We want a robot vacuum cleaner for flats with hard floors and thin rugs. It's for people who won't vacuum every day but will leave a good-looking machine out in the living room. We sell it under our own brand and have it made under contract, 30,000 a year, and I'd like to pay the factory about $120 each. Styling has settled on deep red, silver and plum with crisp lines between them, plus a touch of chrome.

It has to pass between chair legs 440 mm apart and under a bed with 170 mm clear. Keep it under 5.5 kg so anyone can carry it. It should sweep at least 170 mm wide, pull 1.6 kPa of suction, and clean for an hour on a charge at 14.4 V and 54 W. It needs room for 0.4 litre of dust, up to 0.2 kg. It must get over 4 mm rug edges, stay off the stairs, and notice furniture at under 10 N. Expect dust, hair, and the odd foot on top. Owners must be able to empty it from above while it sits on its dock, and clear hair from the brush without tools. Our service desks will swap batteries with a screwdriver.

Another team is doing the dock. The robot drives in nose first and meets two level terminals, 79.5 and 91.5 mm above the floor, which supply 20 V at 1 A. It also has to obey our infrared remote and start from one key on top. The factory is a normal appliance maker: assembly lines and electronics in house, with suppliers for plastics, castings, pressings, machined and turned parts, rubber, springs, painting and plating.

---

**What the brief fixes**

Mass is budgeted at 4.7 kg, or 46 N. For grip I use 41 N, the weight without wires and board components, because a lighter robot grips less. The hard cases are a 4 mm rug edge, a stair edge at full speed, hair in the brush and a foot on the lid.

**1. Stack the machine instead of spreading it out.**
- A flat layout puts everything in line: brush chamber 56 mm, bin 97, battery bay 80, blower 118 and two caster bays of 50. That makes 451 mm before any bumper or skin, and the limit is 440.
- So the bin stands over the brush and the front of the battery, and the blower sits behind it, partly over the rear caster.
- The result is 395 mm across the chrome strips and 151.5 mm high. The bin lifts straight up under a hinged lid, so it can be emptied on the dock.

**2. Steer with two driven wheels.** A steered third wheel would need its own drive and room to turn. Two 80 mm wheels, 270 mm apart, turn the round body on the spot.
- Three 4:1 gear stages give 64:1. At 72 rpm the robot moves at 0.3 m/s.
- Each wheel carries (46 − 11)/2 = 17.5 N. Climbing 4 mm takes 17.5 × √(40² − 36²) = 305 N mm, about 0.31 N m. The drive gives 0.3 N m continuously and 0.9 at peak.
- Acetal and nylon gears alternate, so like never runs on like. Cases of glass-filled nylon hold the shaft centres. The 6 mm axle runs in sintered bushes, with the wheel's middle only 8 mm beyond the outer one.

**3. Keep the weight on the wheels.** Two wheels and two rigid casters would rock, and a wheel could lose the floor.
- The rear caster is sprung at about 5.5 N. Of 41 N, each caster takes 5.5 and each wheel 15.
- Each gearcase is a swing arm that pivots on its motor axis, 65.5 mm behind the axle. Driving forward pushes the arm onto its upper stop. With the pivot ahead of the axle, traction would push it off.
- The arm drops 18°, or 65.5 × sin 18° = 20 mm, and then works a wheel-drop switch.
- At a friction of 0.7 the wheels grip with 0.7 × 30 = 21 N. A 4 mm edge under the front roller takes 5.5 × √(12² − 8²)/8 = 6 N.
- Skids beside the casters take higher sills. The lowest stands 5 mm above the floor.

**4. One wide brush that comes out by hand.**
- 48 tufts in two V-shaped rows sweep 194 mm and reach 2 mm below floor level.
- The motor has to lie above the chamber, about 50 mm over the brush axis. A 14:35 gear pair and an 18:36 toothed belt bridge that distance and give 5:1.
- 0.06 N m at 1,200 rpm is 0.06/0.0245 = 2.4 N at the bristle tips, with 8 N at peak. The controller sees a jam as motor current.
- The guard hooks in at the rear and snaps onto two thumb catches.
- To serve the cost aim I left out driven side brushes. A fixed tuft under each flank touches the floor there, over a width of only 6 mm.

**5. Suction from a 75 mm impeller.** At 14,000 rpm its tip runs at 55 m/s, so ρu² = 1.2 × 55² = 3.6 kPa. The 1.6 kPa target is 44% of that, reasonable for swept-back vanes. The shaft takes 0.015 N m × 1,466 rad/s = 22 W. The blower hangs on four rubber grommets, and foam seals join it to the bin and to the tail.

**6. Twelve nickel-metal hydride cells.** They give 14.4 V and 4 Ah, or 57.6 Wh, and 57.6/54 = 1.07 h. Lithium cells would be lighter, but they need cell protection, and at 780 g this pack fits the mass budget. It changes through a door with four screws.

**7. Feel furniture with the whole front.**
- The front shell slides back 4 mm on two sprung plungers. It also swings about 0.8° each way, so a knock on one flank works that side's switch alone.
- Both springs together push 2 × (1.5 + 4 × 0.15) = 4.2 N at full travel.
- Six infrared range sensors slow the robot first, because the springs can't absorb a full-speed hit.
- Two cliff sensors look 36 mm ahead of the front roller, and two look 28 mm ahead of the axle, outside the tyres. The robot should stop in 15.
- A gyro and wheel encoders keep its heading. The cost aim rules out a camera or a laser scanner.

**8. Make each colour its own moulding.** Masking three colours on one shell is slow and gives soft edges. Nose, tail and lid are red, four bands silver and four cheeks plum, each painted whole. All follow one turned surface, so one side window fits four places. Screws from inside keep the outside clean. The price is many small screws.

**How the pieces are made**

At 30,000 a year most pieces repay a mould.
- **Skin:** ABS, which takes paint and plating, in walls of about 3 mm. Each band and cheek is drawn in a direction that frees its own window, slits or peg holes, which avoids slides.
- **Chassis, deck, bumper frame, wheel housings:** PC-ABS, for toughness.
- **Sliding pieces:** acetal.
- **Bin:** clear SAN, so the dust shows through its walls once it is lifted out. Its cover is PP, because its loops must flex.
- **Windows, brow, start key:** smoked PC.
- **Brush core:** extruded ABS tube, sawn and drilled. A mould would need pins all round for 48 radial holes.
- **Metal:** turned axles and pinions, headed caster stems, stamped brass contacts with nickel plating.
- **Seals, pads, flap, lip:** die-cut foam, felt and rubber.
- **Bought:** brushed motors of one size, battery, bearings, bushes, belt, pins, filter, sensors, switches, push latch and 126 screws.

**Wires, and two motor plugs that mustn't be swapped**

The harness from the front runs over the brush chamber and under two clamps. The brush plug has two ways and the fan plug three. One six-core lead serves the bumper and carries the dock current, with enough spare length to plug it in while the bumper is held clear.

**Order of assembly**

1. Build both wheel modules.
2. Fit casters, cliff sensors, bump switches and plungers to the chassis.
3. Lay in the wheel modules, add their springs and screw down the housings.
4. Fit the brush drive, the blower, and the main board above it.
5. Put bin, lid, tail and rear flanks on the deck, and close this shell with six screws from below.
6. Build the bumper, plug in its lead, slide it on and fit its four guide bushes.
7. Fit battery and door, then brush and guard.

**Check against the brief**

- Chair legs 440 mm: met, 395.
- Bed 170 mm: met, 151.5.
- Under 5.5 kg: met on the 4.7 kg estimate; to be weighed.
- Sweep 170 mm: met, 194.
- Suction 1.6 kPa: to be tested.
- One hour at 14.4 V and 54 W: to be tested. The rated shaft powers add up to 34 W, leaving 20 W for losses and electronics. About 10 of that goes in the fan motor, so the full draw must be worked out before release.
- Dust 0.4 litre: to be tested. 106 × 74 × 68 mm less the inlet pipe is 0.48 litre, but only about 0.22 of it lies below the inlet flap, and dirt above that may hinder the flap. If so, the inlet must sit higher or the bin grow. The 0.2 kg load is to be tested too.
- Rug edge 4 mm: enough torque and grip on paper; to be tested.
- Stairs, and furniture under 10 N: to be tested, with switch force and friction included. A leg that the range sensors miss takes ½ × 4.7 × 0.3² = 0.21 J, about 53 N over 4 mm, so a lower speed or longer travel must be worked out.
- Foot on the lid: ribs carry it to rests on the deck and to the front rim, not to the hinge; to be tested. So is a foot on the nose, which bears on the bumper frame.
- Dust and hair: felt washers shield the wheels' outer bushes; wear there, in casters and in brush bearings is to be tested.
- Emptying from above, brush without tools, battery with a screwdriver: met, by a lid that opens 90°, two thumb catches and four screws.
- Dock terminals: heights met, with contacts at 79.5 and 91.5 mm at the very front. They ride on the bumper, which yields at 2 × 1.5 = 3 N, so the terminals' push must be agreed with the dock team. Charging is to be tested.
- Single start key: met. Remote: its receiver, which isn't drawn, goes under the smoked brow; range to be tested.
- Colours: met.
- Cost of $120: not costed; it needs suppliers' quotes. Brushed motors, fixed edge tufts and simple navigation serve it; the painted panels and 126 screws work against it.

Open until you decide: along a wall, a strip about 100 mm wide goes unswept, but for the 6 mm under the fixed tuft. Sweeping it would take a driven side brush. The brush chamber doesn't float, so it can't follow a thick rug.

design.py (build123d, millimetres) builds the pieces and their assembly, and ends with product, the parts list, where each made piece names the folder of its shop programs. Its other words: bodies: what moves as one, the first standing still; joins: how the copies of a body hold; joints: a tree, each at 0 in the pose drawn; after: joints that move first; holds_by: the pair that keeps a setting, or hand, or load; stops: copies that meet at the end of a range; couples: gears, screws, belts and cables; followers: pushed along until they touch; rolls: how it runs on the floor; springs: their two ends; cables: drawn only; order: each copy with the way it comes from, and how far; show: about six seconds of the product at work; comes_out: pulls right out; along: threaded on before the wire is fixed; limbs: a latch, tab or flap that bends as part of its piece; yearly: how many are made in a year; spec: the ratings, loads, sizes and flows of such a product; turn: leaves its place by turning; drives: what moves each axis; tools: tool points with their payload. Part 1 of 4:

FILE: design.py
"""The nose points to -y, its left is +x, and the wheel axle lies over the origin."""

import functools
import math

from build123d import *


# Mouldings and their screws
WALL = 3.0
THIN = 2.0
RIB = 1.8
DRAFT = 1.0
LEAST_DRAFT = 0.6
SHUT_OFF = 4.0  # the lean of an opening in which the mould's halves pass each other
COVE, ROOT = 1.5, 1.0  # radii of inside corners: between walls, and in thin walls or round posts
GAP = 0.3  # between two moulded pieces
BOSS, PILOT, CLEAR = 6.5, 2.3, 3.2  # for 2.9 tapping screws
SMALL_BOSS, SMALL_PILOT, SMALL_CLEAR = 5.0, 1.75, 2.4  # for 2.2 tapping screws
WASHER = 0.8  # ISO 7093 M3
PIN, PIN_SEAT, PIN_BORE = 3.0, 3.06, 3.2  # ISO 2338 pin, the blind seats that shut it in, and its running hole

# Skin: one turned profile of tangent arcs; every surface is an offset of it
CROWN = 154.5
PROFILE = ((800, 7), (200, 25), (66, 90), (90, 123))  # radius, and the slope at which the arc ends
BELT_Z = 71
SPINE = -WALL  # the red spine lies one wall below bands and cheeks
LINING = SPINE - WALL
EDGE_CENTRE = (-700, -28)  # the band's edges are arcs about this point
BAND_IN, BAND_OUT = 98, 147
BEVEL_WIDTH, BEVEL_DROP = 8, 1.9
LAP = 4.5
LIP_DEPTH, LIP_EDGE = LINING + 0.8, BAND_OUT + LAP + 1  # the band's lip under the cheek
LINER_DEPTH, LINER_THICK, LINER_IN, LINER_REACH = LIP_DEPTH - 1.5, 2.5, 123, 4.5  # the inner wall of each flank
RIM_LAND = 0.8  # a flat on the rim, for the gate
SEAM_Y, SEAM_SWEEP = -7, 25
BUMP = 4.0
SEAM_GAP = BUMP + 0.5
LID_FRONT, LID_ARC, LID_REAR, LID_GAP = -114, 180, 122, 2.1
TAIL_FRONT = LID_REAR + 2
PORT_Z, PORT_SIZE, PORT_BEVEL = 54.5, (56, 17), 20
BAND_PORT, CHEEK_PORT = 37.5, 60.5  # degrees from the nose
FRONT_BAND_PULL, REAR_BAND_PULL = (BAND_PORT, 15), (147, 42)  # bearing and rise of the mould's travel
SCALE_COUNT, SCALE_FIRST, SCALE_PITCH, SCALE_LENGTH, SCALE_SKEW = 4, 50, 29, 22, 18
SCALE_IN, SCALE_OUT, SCALE_RAMP = 109, 141, 3
STRIP_Z, STRIP_HEIGHT, STRIP_BEARING, STRIP_LENGTH, STRIP_PEGS = 68, 3.6, 105, 180, (-70, 0, 70)
PEG_HOLE, PEG_SLOT = 2.1, 3  # the middle peg locates the strip, the outer two lie in slots
PANE_FACE, PANE_FLANGE = -1, 1.5
VISOR_Z, VISOR_SIZE = 107.5, (126, 16)
HOLDER_Z, HOLDER_SIZE = 85.5, (38, 22)
CONTACT_ZS, CONTACT_SIZE, CONTACT_NOSE = (79.5, 91.5), (28, 5.5), -195
EDGE_BRUSH, EDGE_STEM = (158, -53), 10
WINDOW_REAR, WINDOW_HALF, WINDOW_FLARE, WINDOW_LEDGE = -52, 53, 15, 9
BROW_LENGTH, BROW_HALF, BROW_RISE = 21.5, 66, 2.5
KEY_Y, KEY_SIZE, KEY_RISE, KEY_TRAVEL, KEY_PLAY = -129.5, (29, 11), 3, 0.25, 0.4

# The skin is screwed together from inside: bosses of the outer piece sit in sockets on lugs of the inner one.
PULLS = {"nose": (0, 0), "tail": (180, 0), "deck": (0, 90), "front band": FRONT_BAND_PULL, "rear band": REAR_BAND_PULL,
    "front cheek": (CHEEK_PORT, 0), "rear cheek": (STRIP_BEARING, 0)}
FIXINGS = {  # inner piece: outer piece, the inner one's edge and its depth, angles along the arch, reach of the lug, length of the boss
    "nose": ("front band", BAND_IN + LAP, LINING, (3, 20, 35), 5, 8),
    "tail": ("rear band", BAND_IN + LAP, LINING, (161, 180), 5, 9),
    "deck": ("rear band", BAND_IN + 2.75, SPINE - WALL / 2, (108, 124), 11, 12),
    "front band": ("front cheek", LIP_EDGE, LIP_DEPTH, (4, 28, 48), 5, 8),
    "rear band": ("rear cheek", LIP_EDGE, LIP_DEPTH, (128, 152, 176), 5, 11),
}
LUG_HALF, LUG_WEB, LUG_SOCKET = 4.5, 1.8, 1
LINER_SCREWS, LINER_BOSS, LINER_LAND = ((-70, 95), (-70, 52), (20, 52)), 7, 1.2

# Chassis
FLOOR, FLOOR_TOP = 14, 17
CHASSIS_R, RIM_TOP, REAR_RIM = 170, 27, (-40, 48)  # the rim is higher behind y = -40
TOWERS = {(79, -20): 110, (79, 26): 110, (76, 108): 92}  # place and height; each has its image on the right
TOWER_BORE, TOWER_WALL = 8.2, 2.4
BATTERY_Y, BATTERY_SIZE = 2, (111, 69, 37)  # twelve 18 x 67 cells
BAY_SIZE = (BATTERY_SIZE[0] + 2.4, BATTERY_SIZE[1] + 5)
BAY_TOP, BATTERY_LEAD, TERMINALS, BATTERY_PAD = 57.5, (-28, 26), (20, 10), (90, 30, 5)
DOOR_THICK, DOOR_RIB, DOOR_SCREW = 2.5, 12, (66, 28)
DOOR_SCREWS = [(DOOR_SCREW[0], BATTERY_Y + side * DOOR_SCREW[1]) for side in (1, -1)]
FLOOR_RIBS = (((29, 41), (29, 165.5)), ((29, 94), (139, 94)))
MAIN_SWITCH = (-108, 110)
# Cliff sensors: one pair looks 36 ahead of the front roller, one outside and ahead of the tyres; from 0.3 m/s the robot stops in 15
CLIFFS = {(38, -154): 0, (157, -28): 90}  # place, and the way its ear points
CLIFF_EAR, CLIFF_SEAT = 15, 22.5
SKID_X, SKIDS, RIM_RAMP = 26, {(-164, -140, -114, -103): 5, (116, 138, 154, 164): 7}, 2.5  # corners along y, and height
CLAMP, CLAMP_Z, CLAMP_LENGTH, CRADLE_Z = (73.5, -33), 56.2, 13.5, 52.4

# Casters. The rear one is sprung, so the weight stands on the wheels: of 41 N, 5.5 on each caster and 15 on each wheel.
# Driving forward holds each swing arm on its upper stop, where the wheel keeps that load: 21 N of grip, and a 5 mm edge takes 8.
CASTER_YS, TRAIL, ROLLER_D, ROLLER_WIDTH = (-126, 144), 8, 24, 12
CASTER_BAY, HUB_TOP, CASTER_RISE, CASTER_DROP, CASTER_NECK = 44, 36, 8, 2, 57.5
CASTER_ROOFS, CASTER_NECKS = (HUB_TOP, HUB_TOP + CASTER_RISE), (CASTER_NECK, CASTER_NECK - CASTER_DROP)
FORK_ROOF, FORK_THICK, STEM_D, STEM_TOP, CASTER_BUSH = 27, 2.5, 5, 60.5, (5.05, 8, 10)
CASTER_COIL, CASTER_WIRE, CASTER_LENGTH, CASTER_FREE = 11.8, 0.7, CASTER_ROOFS[1] - FORK_ROOF - FORK_THICK, 26
CLIP_GROOVE, CLIP_THICK = 4, 0.7  # DIN 6799 4

# Wheels: each gearcase is a swing arm. Its own x runs from motor to axle, its z outward.
TRACK, WHEEL_D, WHEEL_WIDTH, RIM_D, LUGS = 270, 80, 20, 70, 32
AXLE_Z = WHEEL_D / 2
FINE, COARSE = 0.5, 0.8  # modules
PINION_TEETH, PINION_SHIFT, PINION_PLAY, PINION_ZS = 14, 0.25, 0.03, (3, 8)
FIRST_TEETH, SMALL_TEETH, LARGE_TEETH, SMALL_SHIFT = 56, 12, 48, 0.35
BACKLASH, PIN_FOOT, OUTPUT_RECESS = 0.08, 1, 2.2
FIRST_X = FINE * (PINION_TEETH + FIRST_TEETH) / 2
SECOND_X = FIRST_X + COARSE * (SMALL_TEETH + LARGE_TEETH) / 2
ARM = SECOND_X + COARSE * (SMALL_TEETH + LARGE_TEETH) / 2
FIRST_ZS, SECOND_ZS, OUTPUT_ZS = (3.5, 7, 13), (7.6, 12.6, 20.4), (13.2, 20, 20.8)  # foot, top of the wheel, top
CASE_X, CASE_SPLIT, CASE_DEPTH, CASE_WALL = 98, 11, 23, 2.3
CASE_R, CASE_NOSE_R = 19, 22.8
CASE_SCREWS = ((-11.5, 0), (20, 24.5), (92.5, 0))
COLLAR_D, TRUNNION_D = 34, 10
HORN_BACK, HORN_WIDTH, HORN_THICK, HORN_LENGTH = 6, 8, 3, 54
AXLE_D, JOURNAL_D, AXLE_PLAY, AXLE_FLAT = 6, 4, 0.04, 2.1
AXLE_ZS = (1.5, 6.2, 32, 45.1, 47.5)  # tip, shoulder, start of the flat, clip groove, end
INNER_BUSH, OUTER_BUSH = (4, 8, 4), (6, 10, 8)  # bore, outside, length
FELT_D, FELT_THICK = 13, 2
WHEEL_Z = (TRACK - WHEEL_WIDTH) / 2 - CASE_X
WHEEL_WAIST = 11.5
DROP = 18
WELL = ((97.5, -43), (148, -43), (148, 45), (124.5, 45), (124.5, 86), (97.5, 86))
HOUSING_WALL, HOUSING_TOP = 2.5, 87
HOUSING_SCREWS, HOUSING_LUGS = ((88, 3), (157, 0), (134, 55)), (0, 180, 180)  # places, and the way from each to its wall
STRUT_D, STRUT_WIRE, STRUT_LENGTH, STRUT_FREE = 13, 1.1, 32, 55

# Motors of the 385 size
CAN_D, CAN_LENGTH, SPIGOT_D, SHAFT_D, SHAFT_FLAT, MOTOR_SCREW = 27.7, 38, 10, 2.3, 0.85, 8
MOTOR_TAB, VENT_D, VENT_R, VENT_ANGLES = 3, 4.4, 8.3, (-25, 25, 155, 205)  # the fan's motor has vents in both ends

# Microswitch SS-5GL13, 20 x 10 x 6.4 with holes 9.5 apart
SWITCH_HOLES, SWITCH_THICK, LEVER_HINGE, LEVER_LENGTH, LEVER_THICK, LEVER_TIP = 9.5, 6.4, (-7.5, 8), 15.8, 0.3, 1.5
LEVER_FREE, LEVER_PRESSED = 20, -1.5
WORKED = LEVER_HINGE[1] + LEVER_TIP  # where bumper and horn bring the tip

# Brush and its drive: the drive's own x is up and its z outward.
BRUSH_Y, BRUSH_Z = -70, 22.5
CORE_D, CORE_BORE, CORE_LENGTH, PLUG_D, PLUG_FLANGE, PLUG_DEPTH = 26, 8, 198, 20, 2, 10
TUFTS, TUFT_PITCH, TUFT_TWIST, TUFT_D, TUFT_HOLE, BRISTLE_Z = 24, 8, 12, 3, 6, 0.3
TUFT_ROOT = CORE_D / 2 - TUFT_HOLE
CHAMBER_R, CHAMBER_XS, CAP_END = 25, (-109, 103), -123
CAP_D, CAP_XS, PEG, PEG_END = 14, (-115, -102), 6, 112.5
RISER_TOP, RISER_PORT, SEAL_WIDTH, SEAL_THICK, SEAL_SQUEEZE = 60, (62, 20), 7, 4, 1.4
INLET_SEAL = (*[size + 2 * SEAL_WIDTH for size in RISER_PORT], SEAL_THICK)
DRIVE_X, DRIVE_R, DRIVE_SPLIT, DRIVE_DEPTH, DRIVE_END, IDLER_PIN = 106.5, 16, 9, 18, 22.2, 16
BELT_PITCH, BELT_THICK, BELT_ZS, BELT_CENTRES = 2, 0.5, (7.8, 13.8), 37.56  # 130 long
IDLER_TEETH, IDLER_GROOVES, PULLEY_GROOVES, PULLEY_ZS = 35, 18, 36, (7.3, 14.3)
BRUSH_MOTOR_X = BELT_CENTRES + FINE * (PINION_TEETH + IDLER_TEETH) / 2
DRIVE_SCREWS, DRIVE_PADS, BEARING_FLOAT = ((20.5, 0), (61, 0)), 19, 0.4
SHELF_Z, SHELF_SCREWS = 52, ((88.5, -87.5), (88.5, -52.5))
SMALL_BEARING, LARGE_BEARING = (4, 9, 4), (12, 21, 5)  # 684 and 6801
GUARD_Z, GUARD_MOUTH, GUARD_SLOPE, GUARD_OPEN = 6, (208, 46), 32, 20
HOOK_X, HOOK_Y, HOOK_WIDTH, HOOK_THICK, HOOK_TOE = 87, -32.5, 10, 2.5, 2.5
CATCH_X, CATCH_YS, CATCH_WIDTH, CATCH_THICK, CATCH_ZS, CATCH_BARB = 74, (-107.7, -99.6), 14, 1.4, (8.5, 27), 0.8
LIP_SIZE = (194, 14, 1)

# Blower
FAN_Y, FAN_FLOOR, PLATE_Z, HOOD_TOP = 93, 57, 79, 96
IMPELLER_Z, IMPELLER_D, EYE_D, VANES, VANE_TIP, SHROUD_SLOPE, SHROUD_THICK = 62, 75, 32, 7, 7, 20, 1.2
IMPELLER_SEAT = (2, 9)
VOLUTE = ((41, 60), (43.8, 120), (46.6, 180), (50.8, 270), (55, 360))  # radius and angle
OUTLET_Y, OUTLET_SLOPE, OUTLET_SEAL = 152, 15, (45, 31)
BLEED_D, BLEED_R, BLEED_RING, DISH_R, DISH_Z = 3.6, 9.5, 13, 20, 9.5
FAN_SCREWS = ((50, 110), (55, 215), (59.5, 320))  # radius and angle
FAN_MOUNTS, SPACER = ((46, 33), (-46, 33), (66, 127), (-66, 127)), 6
DUCT_Z, DUCT_PORT, DUCT_SEAL = 89.5, (74, 10), (84, 21)
GRILLE_Z, GRILLE_SLOT, GRILLE_PITCH, GRILLE_COUNT, GRILLE_SEAT = 69, (46, 3), (60, 5.6), (2, 4), 186
EXHAUST_SIZE, EXHAUST_HOLE, EXHAUST_Y = (120, 28, 10), (7, 7), 170

# Deck, lid and bin
DECK_Z, DECK_WALL, TROUGH_Z, TROUGH_Y = 124, 2.5, 105, 90
HINGE_Y, HINGE_Z, HINGE_D, HINGE_PIN, HINGE_SEAT, LID_OPEN, LID_STOP_X = 100, 132.7, 7.6, 16, PIN - 0.03, 90, 75
LID_RIB_XS, LID_RIB_DEPTH, LID_REST_YS, LEDGE_DEPTH = (63, 70, 80), 8, (15, 50, 82), LINING - 1.4
LATCH_Y, LATCH_SIZE, LATCH_TOP, LATCH_STROKE, LATCH_LIFT = -106.5, (14, 6), 134, 3, 5
LID_PRESS = math.degrees(LATCH_STROKE / (HINGE_Y - LATCH_Y))
BIN_Z, BIN_TOP, BIN_HALF, BIN_YS, BIN_DRAFT = RISER_TOP + SEAL_THICK - SEAL_SQUEEZE, 133, 54, (-97, 0), 1.5
PIPE_TOP, PIPE_PORT, FLAP_SIZE = 100, (57, 11), (63, 22, 0.5)
FILTER_Y, FILTER_SIZE, PREFILTER_SIZE, PREFILTER_ROOM = -7, (103.5, 68, 10), (106, 68, 5), 3
MAGNET_D, MAGNET_THICK, BIN_MAGNET_D, BIN_MAGNET_Z = 8, 1, 12, 107
BEAD_WIDTH, BEAD_PROUD, BEAD_HEIGHT, LOOP_WIDTH, LOOP_THICK = 18, 0.75, 5.5, 28, 1.4
TURN_AT, TURN_PIVOT, TURN_HUB, TURN_REACH, TURN_THICK, TURN_RAMP = (64, -46), 6, 13, 17, 3, 2
TURN_Z = BIN_TOP + THIN

# Bumper: it slides back, and swings about the middle of its front guides, so that a knock on one flank works that side's switch alone.
FRAME_Z, FRAME_R, GUIDES, GUIDE_D, GUIDE_PLAYS = 30, 178, ((62, -141), (141.5, -63)), 7, (0.2, 1.3)  # the rear guides have room to each side
SWING = math.degrees(BUMP / 2 / GUIDES[1][0])
FRAME_SCREWS, FRAME_SCREW_Z, FRAME_PAD, BUTTRESS_X = ((30, -168.5), (83, -148)), 42, 15, 23.6
STAY_R, STAY_Z, STAY_THICK = 176, 40, 4  # each front cheek is screwed to the frame, which takes a knock on the flank
PLUNGER_X, PLUNGER_Z, PLUNGER_Y, PLUNGER_D, PLUNGER_LENGTH, PLUNGER_COLLAR = 40, 64, -122, 6.5, 38, 2.5
BUFFER_D, BUFFER_WIRE, BUFFER_LENGTH, BUFFER_FREE = 9, 0.55, 20, 30
BUMP_SWITCH, BUMP_SWITCH_Z, FINGER_WIDTH = (110, -104), 36, 7
SENSOR_HOLES, SENSOR_EAR, SIDE_SENSOR_R, FRONT_SENSOR = 37, 1.5, 172, (35, -148)
CONTACT_THICK, CONTACT_SHOULDER, CONTACT_LEG, CONTACT_DEPTH, CONTACT_TAB = 0.5, 8.5, 22, 14, (4.8, 7)
HOLDER_SCREW, HOLDER_SEAT, HOLDER_EAR = (24, HOLDER_Z), -178.5, 12

# Boards: sizes and holes about each board's own origin
BOARD, PITCHES = 1.6, {"PH": 2, "XH": 2.5, "VH": 3.96}
MAIN_AT, MAIN_XS, MAIN_YS, MAIN_HOLES, MAIN_POST, BUZZER = (0, 49, 99), (-70, 70), (-37, 43), ((51, -31), (65, 39)), 75, (24, 0)
MAIN_SOCKETS = {
    **{f"{name} {use}": (side * x, *rest) for name, side in (("left", 1), ("right", -1)) for use, (x, *rest) in {
        "inner cliff": (63, -30, 90, "PH", 3), "outer cliff": (63, -20.5, 90, "PH", 3), "bump": (63, -11.5, 90, "PH", 2),
        "drop": (63, 29, 90, "PH", 2), "wheel": (38, 31.5, 0, "PH", 6)}.items()},
    "brush": (63, -1, 90, "XH", 2), "fan": (63, 13.25, 90, "XH", 3), "bumper": (30, -32, 0, "XH", 6),
    "battery": (-55.5, 1, 270, "VH", 3), "switch": (-55.5, 15, 270, "VH", 2),
}
HUB_AT, HUB_SIZE, HUB_EAR, HUB_TONGUE, HUB_HOLES = (0, -160, 72.5), (64, 41), 7, (22, 20), ((27, -14.5), (34, 14.5))
HUB_SOCKETS = {
    **{f"{name} {use}": (side * x, y, 0, "PH", 3) for name, side in (("left", -1), ("right", 1))
        for use, (x, y) in {"band": (25, 0), "cheek": (25, 6.5), "front": (16, 15)}.items()},
    "panel": (0, 15, 0, "PH", 8), "main": (0, 4, 0, "PH", 6), "contacts": (14, 4, 0, "PH", 2),
}
PANEL_AT, PANEL_SIZE, PANEL_HOLE, PANEL_SOCKET = (0, -127.5, 129.1), (84, 14), (37, 1), (-15, 0, 0, "PH", 8)
TACT_HEIGHT = 4.3


# ---------------------------------------------------------------- Features

def sin(degrees):
    return math.sin(math.radians(degrees))


def cos(degrees):
    return math.cos(math.radians(degrees))


def tan(degrees):
    return math.tan(math.radians(degrees))


def level(z):
    return Plane.XY.offset(z)


def front(y):
    """A sketch plane across the robot at y: its x is x, its y is z, and it looks to the nose."""
    return Plane.XZ.offset(-y)


def facing(bearing, rise=0):
    """A plane through the robot's axis that looks out at a bearing from the nose, toward the left."""
    return Plane((0, 0, 0), (cos(bearing), sin(bearing), 0), (sin(bearing) * cos(rise), -cos(bearing) * cos(rise), sin(rise)))


def drafted(sketch, amount, draft=DRAFT, mode=Mode.ADD):
    """Extrudes each face of a sketch along its normal, narrowing by the draft."""
    for face in sketch.faces():
        plane = Plane(face.center(), z_dir=face.normal_at() * math.copysign(1, amount))
        add(tapered(face, plane, abs(amount), draft), mode=mode)


def tapered(face, plane, length, draft):
    solid = Solid.extrude(face, plane.z_dir * length)
    sides = [f for f in solid.faces() if f.geom_type != GeomType.PLANE or abs(f.normal_at().dot(plane.z_dir)) < 0.5]
    return solid.draft(sides, plane, draft) if draft else solid


def pad(xs, ys, z0, z1, r=0.0, draft=DRAFT, mode=Mode.ADD, on=Plane.XY):
    """A block or pocket with round corners, xs by ys at z0, that narrows toward z1."""
    with BuildSketch(on.offset(z0)) as outline:
        with Locations((sum(xs) / 2, sum(ys) / 2)):
            size = abs(xs[1] - xs[0]), abs(ys[1] - ys[0])
            RectangleRounded(*size, r) if r else Rectangle(*size)
    drafted(outline.sketch, z1 - z0, draft, mode)


def posts(spots, d, z0, z1, draft=0.0, mode=Mode.ADD, on=Plane.XY):
    """Round bosses or holes, d across at z0, that narrow toward z1."""
    way, length = on.z_dir * math.copysign(1, z1 - z0), abs(z1 - z0)
    feet = [Plane(on.from_local_coords((x, y, z0)), x_dir=on.x_dir, z_dir=way) for x, y in spots]
    add([Solid.make_cone(d / 2, d / 2 - length * tan(draft), length, foot) if draft else Solid.make_cylinder(d / 2, length, foot)
        for foot in feet], mode=mode)


def holes(spots, d, z0, z1, draft=0.0, on=Plane.XY):
    posts(spots, d, z0, z1, draft, Mode.SUBTRACT, on)


def pocket(xs, ys, z0, z1, r=0.0, draft=DRAFT, on=Plane.XY):
    pad(xs, ys, z0, z1, r, draft, Mode.SUBTRACT, on)


def turned(outline, mode=Mode.ADD):
    """Revolves (radius, z) corners about z."""
    with BuildSketch(Plane.XZ) as section:
        with BuildLine():
            Polyline(outline, close=True)
        make_face()
    revolve(section.sketch, Axis.Z, mode=mode)


def span(size, middle=0.0):
    return middle - size / 2, middle + size / 2


def both(*spots):
    """The spots on the left, and their images on the right."""
    return [(side * x, y) for x, y in spots for side in (1, -1)]


def bosses(spots, foot, end, d=BOSS, pilot=PILOT, on=Plane.XY, sunk=0.0):
    """Screw bosses, d across at their end, cored down to the wall that they stand on."""
    way = math.copysign(1, end - foot)
    posts(spots, d + 2 * (abs(end - foot) + sunk) * tan(LEAST_DRAFT), foot - way * sunk, end, LEAST_DRAFT, on=on)
    holes(spots, pilot, end, end - way * min(abs(end - foot), 11 * pilot), LEAST_DRAFT, on)


def rib(a, b, z0, z1, thick=RIB, on=Plane.XY):
    """A rib from a to b that is thinnest at z1."""
    with BuildSketch(on.offset(z0)) as outline:
        with Locations(Location(((a[0] + b[0]) / 2, (a[1] + b[1]) / 2), math.degrees(math.atan2(b[1] - a[1], b[0] - a[0])))):
            Rectangle(math.dist(a, b), thick + 2 * abs(z1 - z0) * tan(LEAST_DRAFT))
    drafted(outline.sketch, z1 - z0, LEAST_DRAFT)


def round_end(part, way, radius):
    """Rounds the edges of a part's top (1) or bottom (-1)."""
    fillet(part.faces().sort_by(Axis((0, 0, 0), (0, 0, way)))[-1].outer_wire().edges(), radius)


def face_at(part, z):
    """The largest level face at that height."""
    return max(part.faces().filter_by(Plane.XY).filter_by_position(Axis.Z, z - 0.01, z + 0.01), key=lambda face: face.area)


def footed(part, z, radius, way=1):
    """What stands on a floor at z, or hangs under it (-1), with a radius round the foot of each solid."""
    feet = []
    for solid in part.solids():
        with BuildPart() as foot:
            add(solid)
            pad(span(500), span(500), z, z - way * radius, draft=0)
            fillet([edge for wire in face_at(foot.part, z).inner_wires() for edge in wire.edges()], radius)
            split(bisect_by=level(z), keep=Keep.TOP if way > 0 else Keep.BOTTOM)
        feet.append(foot.part)
    return feet


def polar(r, angle, centre=(0, 0)):
    return centre[0] + r * cos(angle), centre[1] + r * sin(angle)


def mirrored(piece, about=Plane.YZ):
    with BuildPart() as image:
        mirror(piece, about)
    return image.part


# ---------------------------------------------------------------- Skin

def arcs(offset, past=0):
    """Start, middle and end (radius, z) of each arc of the profile, so far outside it; the last runs on by past degrees."""
    r, z, start, out = 0, CROWN, 0, []
    for radius, end in (*PROFILE[:-1], (PROFILE[-1][0], PROFILE[-1][1] + past)):
        r, z = r - radius * sin(start), z - radius * cos(start)
        out.append([(r + (radius + offset) * sin(a), z + (radius + offset) * cos(a)) for a in (start, (start + end) / 2, end)])
        r, z, start = r + radius * sin(end), z + radius * cos(end), end
    return out


@functools.cache
def dome(offset, joint=0, skirt=0):
    """All that lies inside the skin's offset surface. Its rim runs on square to the surface, inward, or outward by skirt."""
    *_, (_, _, rim) = curves = arcs(offset)
    reach = skirt or -12 - offset
    toe = (rim[0] + reach * sin(PROFILE[-1][1]), rim[1] + reach * cos(PROFILE[-1][1]))
    with BuildPart() as body:
        with BuildSketch(Plane.XZ.rotated((0, 0, joint))):
            with BuildLine():
                for points in curves:
                    ThreePointArc(points)
                Polyline(rim, toe, (0, toe[1]), curves[0][0])
            make_face()
        revolve(axis=Axis.Z)
    return body.part


@functools.cache
def skin(outer, inner, joint=0, past=0):
    """The wall between two offsets of the profile."""
    outside, inside = arcs(outer, past), arcs(inner, past)
    with BuildPart() as wall:
        with BuildSketch(Plane.XZ.rotated((0, 0, joint))):
            with BuildLine():
                for points in outside + inside:
                    ThreePointArc(points)
                Line(outside[0][0], inside[0][0])
                Line(outside[-1][-1], inside[-1][-1])
            make_face()
        revolve(axis=Axis.Z)
    return wall.part


def on_skin(start, way, offset):
    """Where a line from inside meets the skin's offset surface."""
    def depth(p):
        r, z, low, radial = 0, CROWN, 0, math.hypot(p.X, p.Y)
        for radius, high in PROFILE:
            r, z = r - radius * sin(low), z - radius * cos(low)
            if (radial - r) * cos(high) < (p.Z - z) * sin(high) or high == PROFILE[-1][1]:
                return math.hypot(radial - r, p.Z - z) - radius
            r, z, low = r + radius * sin(high), z + radius * cos(high), high
    near, far, path = 0, 260, way if callable(way) else lambda t: Vector(start) + Vector(way) * t
    while far - near > 1e-6:
        near, far = (near, (near + far) / 2) if depth(path((near + far) / 2)) > offset else ((near + far) / 2, far)
    return path(near)


def top_z(x, y, offset):
    return on_skin((x, y, BELT_Z), (0, 0, 1), offset).Z


def nose_y(x, z, offset):
    return on_skin((x, 0, z), (0, -1, 0), offset).Y


def edge_x(edge, y):
    return EDGE_CENTRE[0] + math.sqrt((edge - EDGE_CENTRE[0]) ** 2 - (y - EDGE_CENTRE[1]) ** 2)


def on_arch(edge, offset, angle):
    """A point of the left flank on a line that runs with the band's edges: the angle is 0 at the nose and 180 at the tail."""
    y, z = -cos(angle), 0.6 * sin(angle)
    return on_skin(None, lambda t: Vector(edge_x(edge, t * y), t * y, BELT_Z + t * z), offset)


def arch(edge, offset):
    return [on_arch(edge, offset, angle) for angle in range(-36, 217, 6)]


@functools.cache
def inboard(edge):
    """All that lies to the right of a line that runs with the left band's edges."""
    with BuildPart() as region:
        with BuildSketch(level(-150)):
            with BuildLine():
                ThreePointArc([(edge_x(edge, y), y) for y in (-330, 0, 330)])
                Polyline((edge_x(edge, 330), 330), (-330, 330), (-330, -330), (edge_x(edge, -330), -330))
            make_face()
        extrude(amount=450)
    return region.part


@functools.cache
def spine(edge):
    """All that lies between such lines on both sides."""
    with BuildPart() as region:
        add(inboard(edge))
        mirror(about=Plane.YZ, mode=Mode.INTERSECT)
    return region.part


def seam(way):
    """The face of the side seam: the bumper's for -1, the body's for 1. It looks into the gap."""
    return Plane((BAND_IN, SEAM_Y + way * SEAM_GAP / 2, 0), z_dir=(-way * sin(SEAM_SWEEP), -way * cos(SEAM_SWEEP), 0))


def behind_arc(y, radius=LID_ARC):
    """All that lies behind an arc like the lid's front edge, which crosses the middle at y."""
    with BuildPart() as region:
        with BuildSketch(level(-150)):
            with Locations((0, y + radius)):
                Circle(radius)
                Rectangle(2 * radius - 20, 300, align=(Align.CENTER, Align.MIN))
        extrude(amount=450)
    return region.part


def gate_land(part, way=(0, 0, -1), depth=RIM_LAND):
    """Takes a flat off the hidden edge that stands out furthest that way."""
    square = Plane((0, 0, 0), z_dir=way)
    split(bisect_by=square.offset(round(square.to_local_coords(part).bounding_box().max.Z - depth, 1)), keep=Keep.BOTTOM)


def port_opening(bearing, deeper=0.0):
    """The bevelled opening of a side window."""
    floor = -nose_y(PORT_SIZE[0] / 2, PORT_Z - PORT_SIZE[1] / 2, LINING) - deeper
    shrink = 2 * (-nose_y(0, PORT_Z, 0) - floor) * tan(PORT_BEVEL)
    with BuildPart() as opening:
        with BuildSketch(facing(bearing).offset(floor)) as slot:
            with Locations((0, PORT_Z)):
                SlotOverall(PORT_SIZE[0] - shrink + 1.5, PORT_SIZE[1] - shrink)
        drafted(slot.sketch, 20, -PORT_BEVEL)
    return opening.part


@functools.cache
def fixings(inner):
    """For each screw along a piece's left edge: a plane on the edge that looks along its pull, with x outward, and the plane of the boss's end."""
    outer, edge, depth, angles, reach, length = FIXINGS[inner]
    pull, axis, found = facing(*PULLS[inner]).z_dir, facing(*PULLS[outer]).z_dir, []
    for angle in angles:
        root = on_arch(edge, depth, angle)
        out = (on_arch(edge, depth, angle + 1) - on_arch(edge, depth, angle - 1)).cross(pull).normalized()
        out *= math.copysign(1, out.X)
        end = on_skin(root + out * reach + axis * length - pull * 60, pull, SPINE) - axis * length
        found.append((Plane(root, out, pull), Plane(end, axis - pull * (1 / pull.dot(axis)), axis)))
    return found


def lug(frame, seat, reach, webbed):
    """A shelf square to the screw, on a web that runs with the mould's pull; a socket in it locates the boss."""
    foot, lean = frame.to_local_coords(seat.origin).Z - 16, frame.z_dir.get_angle(seat.z_dir)
    with BuildPart() as shelf:
        pad((-1, reach + LUG_HALF), span(2 * LUG_HALF), foot, foot + 36, 0, LEAST_DRAFT, on=frame)
        split(bisect_by=seat.offset(LUG_SOCKET), keep=Keep.BOTTOM)
    with BuildPart() as piece:
        pad((-1, LUG_WEB + 0.2), span(2 * LUG_HALF), foot, 16, 0, LEAST_DRAFT, on=frame)
        add(shelf.part)
        split(bisect_by=Plane(frame.origin, z_dir=frame.x_dir), keep=Keep.TOP)
        if webbed:
            pad((-LUG_WEB - 0.4, 0.5), span(2 * LUG_HALF - 0.8), 16, foot, 0, LEAST_DRAFT, on=frame)
        split(bisect_by=seat.offset(-THIN), keep=Keep.TOP)
        add(dome(SPINE - GAP, 180), mode=Mode.INTERSECT)
        across = seat.z_dir - frame.z_dir * cos(lean)
        with BuildPart(mode=Mode.PRIVATE) as socket:
            pad(span((SMALL_BOSS + GAP) * cos(lean) + LUG_SOCKET * sin(lean)), span(SMALL_BOSS + GAP), -5, 15, 1, -LEAST_DRAFT,
                on=Plane(seat.offset(LUG_SOCKET / 2).origin, across, frame.z_dir))
            split(bisect_by=seat, keep=Keep.TOP)
        add(socket.part, mode=Mode.SUBTRACT)
        pocket(span(SMALL_CLEAR * cos(lean) + THIN * sin(lean)), span(SMALL_CLEAR), -5, 15, 0.6, -LEAST_DRAFT,
            Plane(seat.offset(-THIN / 2).origin, across, frame.z_dir))
    return piece.part


@functools.cache
def lugs(inner):
    """The lugs on a piece's left edge."""
    return [lug(frame, seat, FIXINGS[inner][4], inner != "deck") for frame, seat in fixings(inner)]


def skin_boss(seat, length):
    """A boss on the inside of a band or cheek."""
    with BuildPart() as boss:
        posts([(0, 0)], SMALL_BOSS, 0, length + 8, -LEAST_DRAFT, on=seat)
        holes([(0, 0)], SMALL_PILOT, 0, length - 0.2, LEAST_DRAFT, seat)
        add(dome(SPINE + 1, 180), mode=Mode.INTERSECT)
    return boss.part


def skin_bosses(outer):
    return [skin_boss(seat, length) for inner, (name, *_, length) in FIXINGS.items() if name == outer for _, seat in fixings(inner)]


def liner_seats():
    """The ends of the bosses by which the left rear cheek carries its liner."""
    pull = facing(STRIP_BEARING)
    return [Plane(on_skin(pull.from_local_coords(spot), pull.z_dir, SPINE) - pull.z_dir * LINER_BOSS, pull.x_dir, pull.z_dir) for spot in LINER_SCREWS]


@functools.cache
def band():
    """The whole left arch: it laps over the spine, and has a lip under the cheek."""
    foot, ridge = arch(BAND_IN, -BEVEL_DROP), arch(BAND_IN + BEVEL_WIDTH, 0)
    with BuildPart() as bevel:
        for x in (70, 160):
            with BuildSketch(Plane.YZ.offset(x)):
                with BuildLine():
                    points = [tuple(a + (b - a) * ((x - a.X) / (b.X - a.X)))[1:] for a, b in zip(foot, ridge)]
                    add(Edge.make_spline(points, parameters=list(range(len(points)))))
                    Polyline(points[-1], (0, -80), points[0])
                make_face()
        loft(ruled=True)
    with BuildPart() as rebates:
        add(skin(2, SPINE, 180, past=4))
        add(inboard(BAND_OUT), mode=Mode.SUBTRACT)
    with BuildPart() as hollow:
        add(skin(SPINE, LINING - 2, 180, past=4))
        add(inboard(BAND_OUT - 2.5), mode=Mode.INTERSECT)
    with BuildPart() as whole:
        add(skin(0, LIP_DEPTH, 180))
        add(inboard(LIP_EDGE), mode=Mode.INTERSECT)
        for cutter in (inboard(BAND_IN), rebates.part, hollow.part):
            add(cutter, mode=Mode.SUBTRACT)
        add(bevel.part, mode=Mode.INTERSECT)
    return whole.part


@functools.cache
def make_left_front_band():
    with BuildPart() as piece:
        add(band())
        split(bisect_by=seam(-1), keep=Keep.BOTTOM)
        add(port_opening(BAND_PORT), mode=Mode.SUBTRACT)
        gate_land(piece.part, facing(*FRONT_BAND_PULL).x_dir, 2)
        add(skin_bosses("front band") + lugs("front band"))
    return piece.part


def make_right_front_band():
    return mirrored(make_left_front_band())


def along_band(edge, distance):
    """The point on the rear band so far behind the seam."""
    line = Edge.make_spline([p for p in arch(edge, 0) if p.Z > BELT_Z and p.Y > -70])
    start = line.param_at_point(line.closest_points(Vector(edge, SEAM_Y - (BAND_OUT - BAND_IN) * tan(SEAM_SWEEP), CROWN))[0])
    return line.position_at(start + distance / line.length)


def scale_prism(corners, radius, draft):
    """A prism along the rear band's pull through points on the band."""
    pull = facing(*REAR_BAND_PULL)
    local = [pull.to_local_coords(p) for p in corners]
    low = min(p.Z for p in local) - 6
    with BuildPart() as prism:
        with BuildSketch(pull.offset(low)) as outline:
            Polygon([(p.X, p.Y) for p in local], align=None)
            fillet(outline.vertices(), radius)
        drafted(outline.sketch, max(p.Z for p in local) - low + 5, draft)
    return prism.part


@functools.cache
def scale_slits():
    starts = [SCALE_FIRST + k * SCALE_PITCH for k in range(SCALE_COUNT)]
    return [scale_prism([along_band(SCALE_OUT + out, s + run) for out, run in ((-0.3, 5), (0.9, 5), (0.9, SCALE_LENGTH), (-0.3, SCALE_LENGTH))],
        0.3, -DRAFT) for s in starts]


@functools.cache
def make_left_rear_band():
    with BuildPart() as piece:
        add(band())
        split(bisect_by=seam(1), keep=Keep.BOTTOM)
        for k in range(SCALE_COUNT):
            s = SCALE_FIRST + k * SCALE_PITCH
            corners = [along_band(edge, s + run) for edge,
                run in ((SCALE_IN, SCALE_SKEW), (SCALE_OUT, 0), (SCALE_OUT, SCALE_LENGTH), (SCALE_IN, SCALE_SKEW + SCALE_LENGTH))]
            with BuildPart(mode=Mode.PRIVATE) as ramp:
                add(scale_prism(corners, 2.5, DRAFT))
                add(dome(0.4, 180).rotate(Axis(corners[0], corners[1] - corners[0]), SCALE_RAMP), mode=Mode.INTERSECT)
                add(dome(-1.5, 180), mode=Mode.SUBTRACT)
            add(ramp.part)
        add(scale_slits(), mode=Mode.SUBTRACT)
        gate_land(piece.part, -facing(*REAR_BAND_PULL).x_dir, 2)
        add(skin_bosses("rear band") + lugs("rear band"))
    return piece.part


def make_right_rear_band():
    return mirrored(make_left_rear_band())


def cheek(way):
    with BuildPart() as panel:
        add(skin(0, SPINE, 180))
        add(inboard(BAND_OUT + GAP), mode=Mode.SUBTRACT)
        split(bisect_by=seam(way), keep=Keep.BOTTOM)
        gate_land(panel.part)
    return panel.part


@functools.cache
def make_left_front_cheek():
    with BuildPart() as stay:
        nose_bosses([(0, STAY_Z)], -STAY_R, SPINE)
    with BuildPart() as piece:
        add(cheek(-1))
        add(port_opening(CHEEK_PORT), mode=Mode.SUBTRACT)
        add([*skin_bosses("front cheek"), stay.part.rotate(Axis.Z, CHEEK_PORT)])
    return piece.part


def make_right_front_cheek():
    return mirrored(make_left_front_cheek())


@functools.cache
def make_left_rear_cheek():
    with BuildPart() as piece:
        add(cheek(1))
        with BuildSketch(facing(STRIP_BEARING).offset(170)):  # for the strip's pegs
            for x in STRIP_PEGS:
                with Locations((x, STRIP_Z)):
                    SlotOverall(PEG_SLOT, PEG_HOLE) if x else Circle(PEG_HOLE / 2)
        extrude(amount=30, mode=Mode.SUBTRACT)
        add(skin_bosses("rear cheek") + [skin_boss(seat, LINER_BOSS) for seat in liner_seats()])
    return piece.part


def make_right_rear_cheek():
    return mirrored(make_left_rear_cheek())


def liner_windows():
    """Room in the liner for the rear band's lugs and upper bosses. The first lug and boss share a notch; the second boss's notch ends in a land."""
    pull, (first, *others) = facing(STRIP_BEARING), lugs("rear band")
    ahead, behind = (skin_boss(seat, FIXINGS["deck"][-1]) for _, seat in fixings("deck"))
    *boxes, last = (pull.to_local_coords(shape).bounding_box() for shape in (Compound([first, ahead]), *others, behind))
    with BuildPart() as land:
        pad((last.min.X - 2, last.max.X + 2), (BELT_Z, CROWN), last.min.Z - 25, last.max.Z + 25, on=pull, draft=LEAST_DRAFT)
        posts([(0, 0)], -2 * nose_y(0, last.min.Y - 1.5 - LINER_LAND, LINER_DEPTH - LINER_THICK), BELT_Z, CROWN, mode=Mode.INTERSECT)
    with BuildPart() as windows:
        for box, radius in zip((*boxes, last), (2, 5.5, 5.5, 2)):
            pad((box.min.X - 1, box.max.X + 1), (box.min.Y - 1, box.max.Y + 1), box.min.Z - 25, box.max.Z + 25, radius, -LEAST_DRAFT, on=pull)
        add(land.part)
    return windows.part


@functools.cache
def make_left_liner():
    """The body's inner wall: it stiffens the cheek, and reaches under the bumper to close the seam.."""
    with BuildPart() as cups:
        for seat in liner_seats():
            posts([(0, 0)], SMALL_BOSS + 2 * THIN, -THIN, 12, -DRAFT, on=seat)
        add(dome(LINER_DEPTH - 1, 180), mode=Mode.INTERSECT)
    with BuildPart() as piece:
        add(skin(LINER_DEPTH, LINER_DEPTH - LINER_THICK, 180))
        add(inboard(LINER_IN), mode=Mode.SUBTRACT)
        split(bisect_by=seam(-1).offset(-LINER_REACH), keep=Keep.TOP)
        gate_land(piece.part)
        add(liner_windows(), mode=Mode.SUBTRACT)
        add(cups.part)
        for seat in liner_seats():
            holes([(0, 0)], SMALL_BOSS + GAP, 0, 12, -DRAFT, seat)
            holes([(0, 0)], SMALL_CLEAR, -THIN, 0, on=seat)
    return piece.part


def make_right_liner():
    return mirrored(make_left_liner())


@functools.cache
def make_chrome_strip():
    """It faces -y, and is turned into its place."""
    r = -nose_y(0, STRIP_Z, 0)
    with BuildPart() as piece:
        with BuildSketch(Plane.XZ.rotated((0, 0, -120))) as section:
            with Locations((r - 1, STRIP_Z)):
                Trapezoid(STRIP_HEIGHT + 0.4, 2.8, 80, rotation=-90, align=(Align.CENTER, Align.MIN))
            fillet(section.vertices().group_by(Axis.X)[-1], 1.2)
        revolve(axis=Axis.Z, revolution_arc=60)
        pad(span(STRIP_LENGTH), (-200, 0), 0, 100, draft=0, mode=Mode.INTERSECT)
        add(dome(0, 90), mode=Mode.SUBTRACT)
        for x in STRIP_PEGS:
            posts([(x, STRIP_Z)], 2.0, -nose_y(x, STRIP_Z, 0.7), -nose_y(x, STRIP_Z, SPINE), on=Plane.XZ)
    return piece.part


def visor_opening(grow=0.0):
    """The front window's opening, which widens toward the inside."""
    with BuildPart() as opening:
        with BuildSketch(front(-150)) as outline:
            with Locations((0, VISOR_Z)):
                RectangleRounded(VISOR_SIZE[0] + 0.8 + 2 * grow, VISOR_SIZE[1] + 1.2 + 2 * grow, 7.5 + grow)
        drafted(outline.sketch, 45, 1.5)
    return opening.part


def holder_opening(grow=0.0):
    with BuildPart() as opening:
        pad(span(HOLDER_SIZE[0] + 2 * grow), span(HOLDER_SIZE[1] + 2 * grow, HOLDER_Z), 178, 198, 3 + grow, on=Plane.XZ)
    return opening.part


def brow_outline(inset=0.0):
    """The brow in plan: a strip along the nose's rear edge."""
    rear = LID_FRONT - SEAM_GAP
    with BuildSketch() as outline:
        with Locations((0, rear + LID_ARC)):
            Circle(LID_ARC + BROW_LENGTH - inset)
            Circle(LID_ARC + inset, mode=Mode.SUBTRACT)
        half = BROW_HALF - inset
        Polygon((-half - 2, -100), (-half + 16, -145), (half - 16, -145), (half + 2, -100), align=None, mode=Mode.INTERSECT)
        fillet(outline.vertices().group_by(Axis.Y)[0], 8 - inset)
        fillet(outline.vertices().group_by(Axis.Y)[-1], 1)
    return outline.sketch


def window_outline(inset=0.0):
    """The lid's window in plan: it flares toward the lid's front edge."""
    with BuildSketch() as outline:
        half, rear, length = WINDOW_HALF - inset, WINDOW_REAR - inset, 70
        Polygon((-half, rear), (-half - length * tan(WINDOW_FLARE), rear - length),
            (half + length * tan(WINDOW_FLARE), rear - length), (half, rear), align=None)
        with Locations((0, LID_FRONT + LID_ARC)):
            Circle(LID_ARC - 1.5 - inset, mode=Mode.INTERSECT)
        fillet(outline.vertices(), 4)
    return outline.sketch


def column(outline, z0=100, z1=170, draft=0.0):
    """An outline in plan, drawn up through the crown."""
    with BuildPart() as prism:
        drafted(level(z0) * outline, z1 - z0, draft)
    return prism.part


def brow_notch():
    """What the brow covers: it is open to the rear."""
    with BuildSketch() as outline:
        with Locations((0, LID_FRONT - SEAM_GAP + LID_ARC)):
            Circle(LID_ARC + BROW_LENGTH - 2.5)
        Polygon((-BROW_HALF + 5, -100), (-BROW_HALF + 23, -145), (BROW_HALF - 23, -145), (BROW_HALF - 5, -100), align=None, mode=Mode.INTERSECT)
    return column(outline.sketch)


def nose_bosses(spots, end, wall=LINING, d=BOSS, pilot=PILOT):
    """Bosses at (x, z) that reach back to y = end from the inside of a piece that faces the nose."""
    for x, z in spots:
        with BuildPart() as boss:
            bosses([(x, z)], -nose_y(x, z, wall + 0.8), -end, d, pilot, Plane.XZ, sunk=8)
            add(dome(wall + 1), mode=Mode.INTERSECT)
        add(boss.part)


@functools.cache
def make_nose():
    tube_end = PLUNGER_Y - PLUNGER_COLLAR - BUFFER_LENGTH
    with BuildPart() as piece:
        add(skin(SPINE, LINING))
        add(spine(BAND_IN + LAP), mode=Mode.INTERSECT)
        for cutter in (behind_arc(LID_FRONT - SEAM_GAP), brow_notch(), visor_opening(), holder_opening()):
            add(cutter, mode=Mode.SUBTRACT)
        gate_land(piece.part)
        add(lugs("nose") + [mirrored(shelf) for shelf in lugs("nose")])
        # Bosses for frame, contact holder and board, and tubes for the plungers
        nose_bosses(both(HOLDER_SCREW), HOLDER_SEAT)
        for x, y in FRAME_SCREWS:
            nose_bosses(both((x, FRAME_SCREW_Z)), y)
        nose_bosses([(x, HUB_AT[2] + z) for x, z in both(*HUB_HOLES)], HUB_AT[1])
        nose_bosses(both((PLUNGER_X, PLUNGER_Z)), tube_end, d=PLUNGER_D + 4.2, pilot=PLUNGER_D - 0.5)
        holes(both((PLUNGER_X, PLUNGER_Z)), PLUNGER_D + 1.2, -tube_end, -nose_y(PLUNGER_X + 4, PLUNGER_Z, LINING), LEAST_DRAFT, Plane.XZ)
    return piece.part


# The blower's mouth looks up a little, so that the shell presses the exhaust seal as it is lowered.
OUTLET = Plane((0, OUTLET_Y, PLATE_Z), (-1, 0, 0), (0, cos(OUTLET_SLOPE), sin(OUTLET_SLOPE)))
OUTLET_XS = (polar(*VOLUTE[0])[0], VOLUTE[-1][0])
OUTLET_PORT = (OUTLET_XS[1] - OUTLET_XS[0], PLATE_Z - FAN_FLOOR - THIN)
EXHAUST_FACE = OUTLET.offset(SEAL_THICK - SEAL_SQUEEZE)


def exhaust_box(grow, floor):
    """The tail's recess for foam and grille, with walls so thick, down to a floor so far behind the exhaust seal."""
    with BuildPart() as box:
        pad(span(EXHAUST_SIZE[0] + 0.5 + 2 * grow), span(EXHAUST_SIZE[1] + 0.5 + 2 * grow, GRILLE_Z), -196, -OUTLET_Y, 2 + grow, LEAST_DRAFT, on=Plane.XZ)
        split(bisect_by=EXHAUST_FACE.offset(floor), keep=Keep.TOP)
    return box.part


@functools.cache
def make_tail():
    with BuildPart() as duct:
        add(exhaust_box(DECK_WALL, 0))
        add(dome(LINING + 1), mode=Mode.INTERSECT)
    with BuildPart() as room:
        add(exhaust_box(0, DECK_WALL))
        fillet(room.faces().sort_by(Axis.Y)[0].edges(), DECK_WALL / 2)
    with BuildPart() as seats:  # for the grille's screw and the foam
        bosses([(0, GRILLE_Z)], -OUTLET_Y, -GRILLE_SEAT, on=Plane.XZ)
        for x in span(EXHAUST_SIZE[0] / 2):
            for side in (1, -1):
                rib(*[(x, GRILLE_Z + side * (EXHAUST_SIZE[1] / 2 + z)) for z in (-2.5, 1)], -OUTLET_Y, -EXHAUST_Y, on=Plane.XZ)
        split(bisect_by=EXHAUST_FACE.offset(1), keep=Keep.TOP)
    with BuildPart() as piece:
        add(skin(SPINE, LINING))
        add(spine(BAND_IN + LAP), mode=Mode.INTERSECT)
        split(bisect_by=front(TAIL_FRONT), keep=Keep.BOTTOM)
        gate_land(piece.part)
        add(lugs("tail") + [mirrored(shelf) for shelf in lugs("tail")])
        # The exhaust duct: all the blower's air passes its port, the foam and the grille.
        add(duct.part)
        fillet(piece.edges(Select.NEW), DECK_WALL / 2)
        add(room.part, mode=Mode.SUBTRACT)
        add(seats.part)
        pocket(OUTLET_XS, span(OUTLET_PORT[1], GRILLE_Z), -OUTLET_Y, -EXHAUST_Y, 2, -DRAFT, Plane.XZ)
    return piece.part


def make_exhaust_grille():
    """It lies flush in the tail and holds the foam, which comes out with it.."""
    width, height, thick = EXHAUST_SIZE
    with BuildPart() as room:
        pad(span(width - 4), span(height - 4, GRILLE_Z), -EXHAUST_Y - thick, -196, 0.5, on=Plane.XZ)
        add(dome(SPINE - THIN), mode=Mode.INTERSECT)
        holes([(0, GRILLE_Z)], BOSS + 3, -GRILLE_SEAT, -196, -DRAFT, Plane.XZ)
    with BuildPart() as piece:
        # Its ends leave room for the gate
        pad(span(width - 1), span(height - 0.2, GRILLE_Z), -EXHAUST_Y - thick, -196, 2, LEAST_DRAFT, on=Plane.XZ)
        add(dome(SPINE), mode=Mode.INTERSECT)
        add(room.part, mode=Mode.SUBTRACT)
        with BuildSketch(front(EXHAUST_Y + thick)) as slots:
            with Locations((0, GRILLE_Z)), GridLocations(*GRILLE_PITCH, *GRILLE_COUNT):
                SlotOverall(*GRILLE_SLOT)
        drafted(slots.sketch, -16, DRAFT, Mode.SUBTRACT)
        holes([(0, GRILLE_Z)], BOSS - 0.5, -GRILLE_SEAT - DOOR_THICK, -196, -DRAFT, Plane.XZ)
        holes([(0, GRILLE_Z)], CLEAR, -GRILLE_SEAT, -196, on=Plane.XZ)
    return piece.part


HINGE_EDGE = edge_x(BAND_IN, HINGE_Y)
BARREL_XS, HINGE_PIN_X = (HINGE_EDGE - 9.5, HINGE_EDGE + 0.5), HINGE_EDGE - 7.5

@functools.cache
def make_lid():
    with BuildPart() as ledge:
        add(skin(SPINE - 1, LEDGE_DEPTH, 90))
        add(column(window_outline(-1.2)), mode=Mode.INTERSECT)
    with BuildPart() as recess:
        add(skin(0, SPINE - THIN, 90))
        add(column(window_outline()), mode=Mode.INTERSECT)
    with BuildPart() as knuckle:
        for x in LID_RIB_XS:  # they land on the deck's rests, and spread the stop's load along the lid
            rib((x, 5), (x, LID_REAR - 4), 150, DECK_Z, 1.6)
        add(dome(LINING - LID_RIB_DEPTH, 90), mode=Mode.SUBTRACT)
        pad((BARREL_XS[0] - 0.3, HINGE_EDGE), span(HINGE_D + 1, HINGE_Y), HINGE_Z + 9, HINGE_Z)
        add(dome(LINING + 1, 90), mode=Mode.INTERSECT)
        add(spine(BAND_IN - LID_GAP), mode=Mode.INTERSECT)
        posts([(HINGE_Y, HINGE_Z)], HINGE_D, *BARREL_XS, on=Plane.YZ)
    with BuildPart() as piece:
        add(skin(SPINE, LINING, 90))
        add(spine(BAND_IN - LID_GAP), mode=Mode.INTERSECT)
        add(behind_arc(LID_FRONT), mode=Mode.INTERSECT)
        split(bisect_by=front(LID_REAR), keep=Keep.TOP)
        split(bisect_by=level(DECK_Z), keep=Keep.TOP)
        add(ledge.part)
        add(recess.part, mode=Mode.SUBTRACT)
        add(column(window_outline(WINDOW_LEDGE)), mode=Mode.SUBTRACT)
        add([knuckle.part, mirrored(knuckle.part)])
        for side in (1, -1):
            holes([(HINGE_Y, HINGE_Z)], PIN_BORE, side * BARREL_XS[1], side * (HINGE_PIN_X - GAP), on=Plane.YZ)
        pad(span(MAGNET_D + 1), span(3.5, LATCH_Y - 1), top_z(0, LATCH_Y - 1, LINING), LATCH_TOP + MAGNET_THICK, 1)  # for the latch's magnet
    return piece.part


@functools.cache
def make_lid_window():
    with BuildPart() as piece:
        add(skin(SPINE, SPINE - THIN, 90))
        add(column(window_outline(0.15)), mode=Mode.INTERSECT)
        split(bisect_by=front(WINDOW_REAR - 0.6), keep=Keep.TOP)  # room for the gate
    return piece.part


def key_hole(grow=0.0):
    with BuildSketch() as outline:
        with Locations((0, KEY_Y)):
            RectangleRounded(KEY_SIZE[0] + 2 * grow, KEY_SIZE[1] + 2 * grow, 2.5 + grow)
    return outline.sketch


KEY_FOOT = PANEL_AT[2] + BOARD + TACT_HEIGHT
KEY_SHOULDER = KEY_FOOT + 1.3


@functools.cache
def make_brow():
    spots = [(x, PANEL_AT[1] + y) for x, y in both(PANEL_HOLE)]
    with BuildPart() as under:
        add(column(key_hole(1.4), KEY_SHOULDER + KEY_PLAY, 150, -DRAFT))
        posts(spots, SMALL_BOSS + 0.4, 150, PANEL_AT[2] + BOARD, LEAST_DRAFT)
        add(dome(SPINE + 1), mode=Mode.INTERSECT)
    with BuildPart() as piece:
        add(skin(SPINE + BROW_RISE, SPINE))
        add(column(brow_outline()), mode=Mode.INTERSECT)
        add(under.part)
        add(column(key_hole(0.25), KEY_SHOULDER, 150, -LEAST_DRAFT), mode=Mode.SUBTRACT)
        holes(spots, SMALL_PILOT, PANEL_AT[2] + BOARD, top_z(*spots[0], SPINE))
    return piece.part


def make_start_key():
    top = SPINE + BROW_RISE + KEY_RISE
    with BuildPart() as room:
        add(column(key_hole(-1.5), KEY_FOOT + 0.1, 150, DRAFT))
        add(dome(top - 1.8), mode=Mode.INTERSECT)
        round_end(room.part, 1, 0.8)
    with BuildPart() as piece:
        add(column(key_hole(), KEY_SHOULDER, 155, DRAFT))
        add(dome(top), mode=Mode.INTERSECT)
        fillet(piece.faces().sort_by(Axis.Z)[-1].edges(), 1)
        add(column(key_hole(1.2), KEY_FOOT + 0.1, KEY_SHOULDER))
        add(room.part, mode=Mode.SUBTRACT)
        posts([(0, KEY_Y)], 3.2, top_z(0, KEY_Y, top - 1), KEY_FOOT, LEAST_DRAFT)
    return piece.part


def slot_column(size, z, draft=0.0):
    """An oblong drawn forward through the skin."""
    with BuildPart() as prism:
        with BuildSketch(front(-170)) as outline:
            with Locations((0, z)):
                SlotOverall(*size)
        drafted(outline.sketch, 30, draft)
    return prism.part


@functools.cache
def make_side_window():
    """It faces -y, and is turned into its place."""
    with BuildPart() as plug:
        add(skin(PANE_FACE, SPINE - 1))
        add(slot_column((PORT_SIZE[0] - 4, PORT_SIZE[1] - 4.2), PORT_Z), mode=Mode.INTERSECT)
    with BuildPart() as piece:
        add(skin(SPINE, SPINE - PANE_FLANGE))
        add(slot_column((PORT_SIZE[0] + 1.5, PORT_SIZE[1] + 2), PORT_Z), mode=Mode.INTERSECT)
        add(plug.part)
        nose_bosses(both((SENSOR_HOLES / 2, PORT_Z)), -SIDE_SENSOR_R, SPINE - PANE_FLANGE)
    return piece.part


@functools.cache
def make_front_window():
    with BuildPart() as rebate:
        add(skin(0, LINING, 90))
        add(visor_opening(-0.15), mode=Mode.SUBTRACT)
    with BuildPart() as room:
        add(visor_opening(-2.4))
        add(dome(LINING + 0.5, 90), mode=Mode.INTERSECT)
    with BuildPart() as piece:
        add(skin(SPINE, LINING - PANE_FLANGE, 90))
        add(visor_opening(2), mode=Mode.INTERSECT)
        for cutter in (rebate, room):
            add(cutter.part, mode=Mode.SUBTRACT)
        nose_bosses(both(*[(FRONT_SENSOR[0] + x, VISOR_Z) for x in span(SENSOR_HOLES)]), FRONT_SENSOR[1], LINING + 0.5, d=6)
    return piece.part


@functools.cache
def make_contact_holder():
    width, height = CONTACT_SIZE
    shoulder, back = (-(CONTACT_NOSE + depth) for depth in (CONTACT_SHOULDER, CONTACT_DEPTH))
    with BuildPart() as sleeves:
        for z in CONTACT_ZS:
            pad(span(width + 3.6), span(height + 3.6, z), 198, back, 1.5, LEAST_DRAFT, on=Plane.XZ)
        for side in (1, -1):
            pad((side * (width / 2 + 1), side * HOLDER_SIZE[0] / 2), span(HOLDER_EAR, HOLDER_Z), 190, -HOLDER_SEAT - WALL, 0, LEAST_DRAFT, on=Plane.XZ)
            pad((side * (width / 2 + 3), side * (HOLDER_SIZE[0] / 2 + 0.8)), span(HOLDER_EAR - 1, HOLDER_Z), -HOLDER_SEAT, 190, 0, LEAST_DRAFT, on=Plane.XZ)
        add(dome(LINING - 0.5), mode=Mode.INTERSECT)
    with BuildPart() as piece:
        add(skin(SPINE - 0.6, LINING - 1))
        add(holder_opening(-0.15), mode=Mode.INTERSECT)
        add(sleeves.part)
        for side in (1, -1):  # two screws take a knock on the contacts into the nose
            pad((side * (width / 2 + 3), side * (HOLDER_SCREW[0] + 4.5)), span(HOLDER_EAR - 1, HOLDER_Z), -HOLDER_SEAT - WALL, -HOLDER_SEAT, 0, 0, on=Plane.XZ)
        holes(both(HOLDER_SCREW), CLEAR, -HOLDER_SEAT - WALL, -HOLDER_SEAT, on=Plane.XZ)
        for z in CONTACT_ZS:
            pocket(span(width + 0.4), span(height + 0.15, z), shoulder, 198, 0, -LEAST_DRAFT, Plane.XZ)
            pocket(span(CONTACT_LEG + 0.3), span(height + 0.15, z), shoulder, back, 0, -LEAST_DRAFT, Plane.XZ)
            for end in (back, -CONTACT_NOSE - CONTACT_THICK):  # a bar backs the contact's face
                pad(span(width - 2.2), span(2.5, z), shoulder, end, 0, LEAST_DRAFT, on=Plane.XZ)
    return piece.part


def make_contact():
    """A channel with its face at z = 0 and its legs toward +z; one leg ends in a 4.8 push-on tab."""
    (width, height), t, (tab_width, tab_length) = CONTACT_SIZE, CONTACT_THICK, CONTACT_TAB
    with BuildPart() as piece:
        with BuildSketch(Plane.YZ) as section:
            Rectangle(height, CONTACT_DEPTH + tab_length, align=(Align.CENTER, Align.MIN))
            fillet(section.vertices().group_by(Axis.Y)[0], 3 * t)
            with Locations((0, t)):
                RectangleRounded(height - 2 * t, 40, 2 * t, align=(Align.CENTER, Align.MIN), mode=Mode.SUBTRACT)
        extrude(amount=width / 2, both=True)
        for side in (1, -1):
            pocket((side * CONTACT_LEG / 2, side * width), span(10), CONTACT_SHOULDER, 30, 0, 0)
            pocket((side * tab_width / 2, side * width), span(10), CONTACT_DEPTH, 30, 0, 0)
        pocket(span(10), (-5, 0), CONTACT_DEPTH, 30, 0, 0)
        holes([(0, CONTACT_DEPTH + tab_length / 2)], 1.5, 0, -5, on=Plane.XZ)
    return piece.part


# ---------------------------------------------------------------- Bumper frame

FINGER = (BUMP_SWITCH[0] + LEVER_HINGE[0] + LEVER_LENGTH, BUMP_SWITCH[1] - WORKED - BUMP)


def frame_pad(x, y, z, thick):
    """An upright on the frame, with the seat of a screw."""
    with BuildPart() as upright:
        pad(span(FRAME_PAD, x), (y, y + thick), FRAME_Z + WALL, z + 4, draft=LEAST_DRAFT)
        fork_slot(x, z, y - 1, y + thick + 1)
    return upright.part
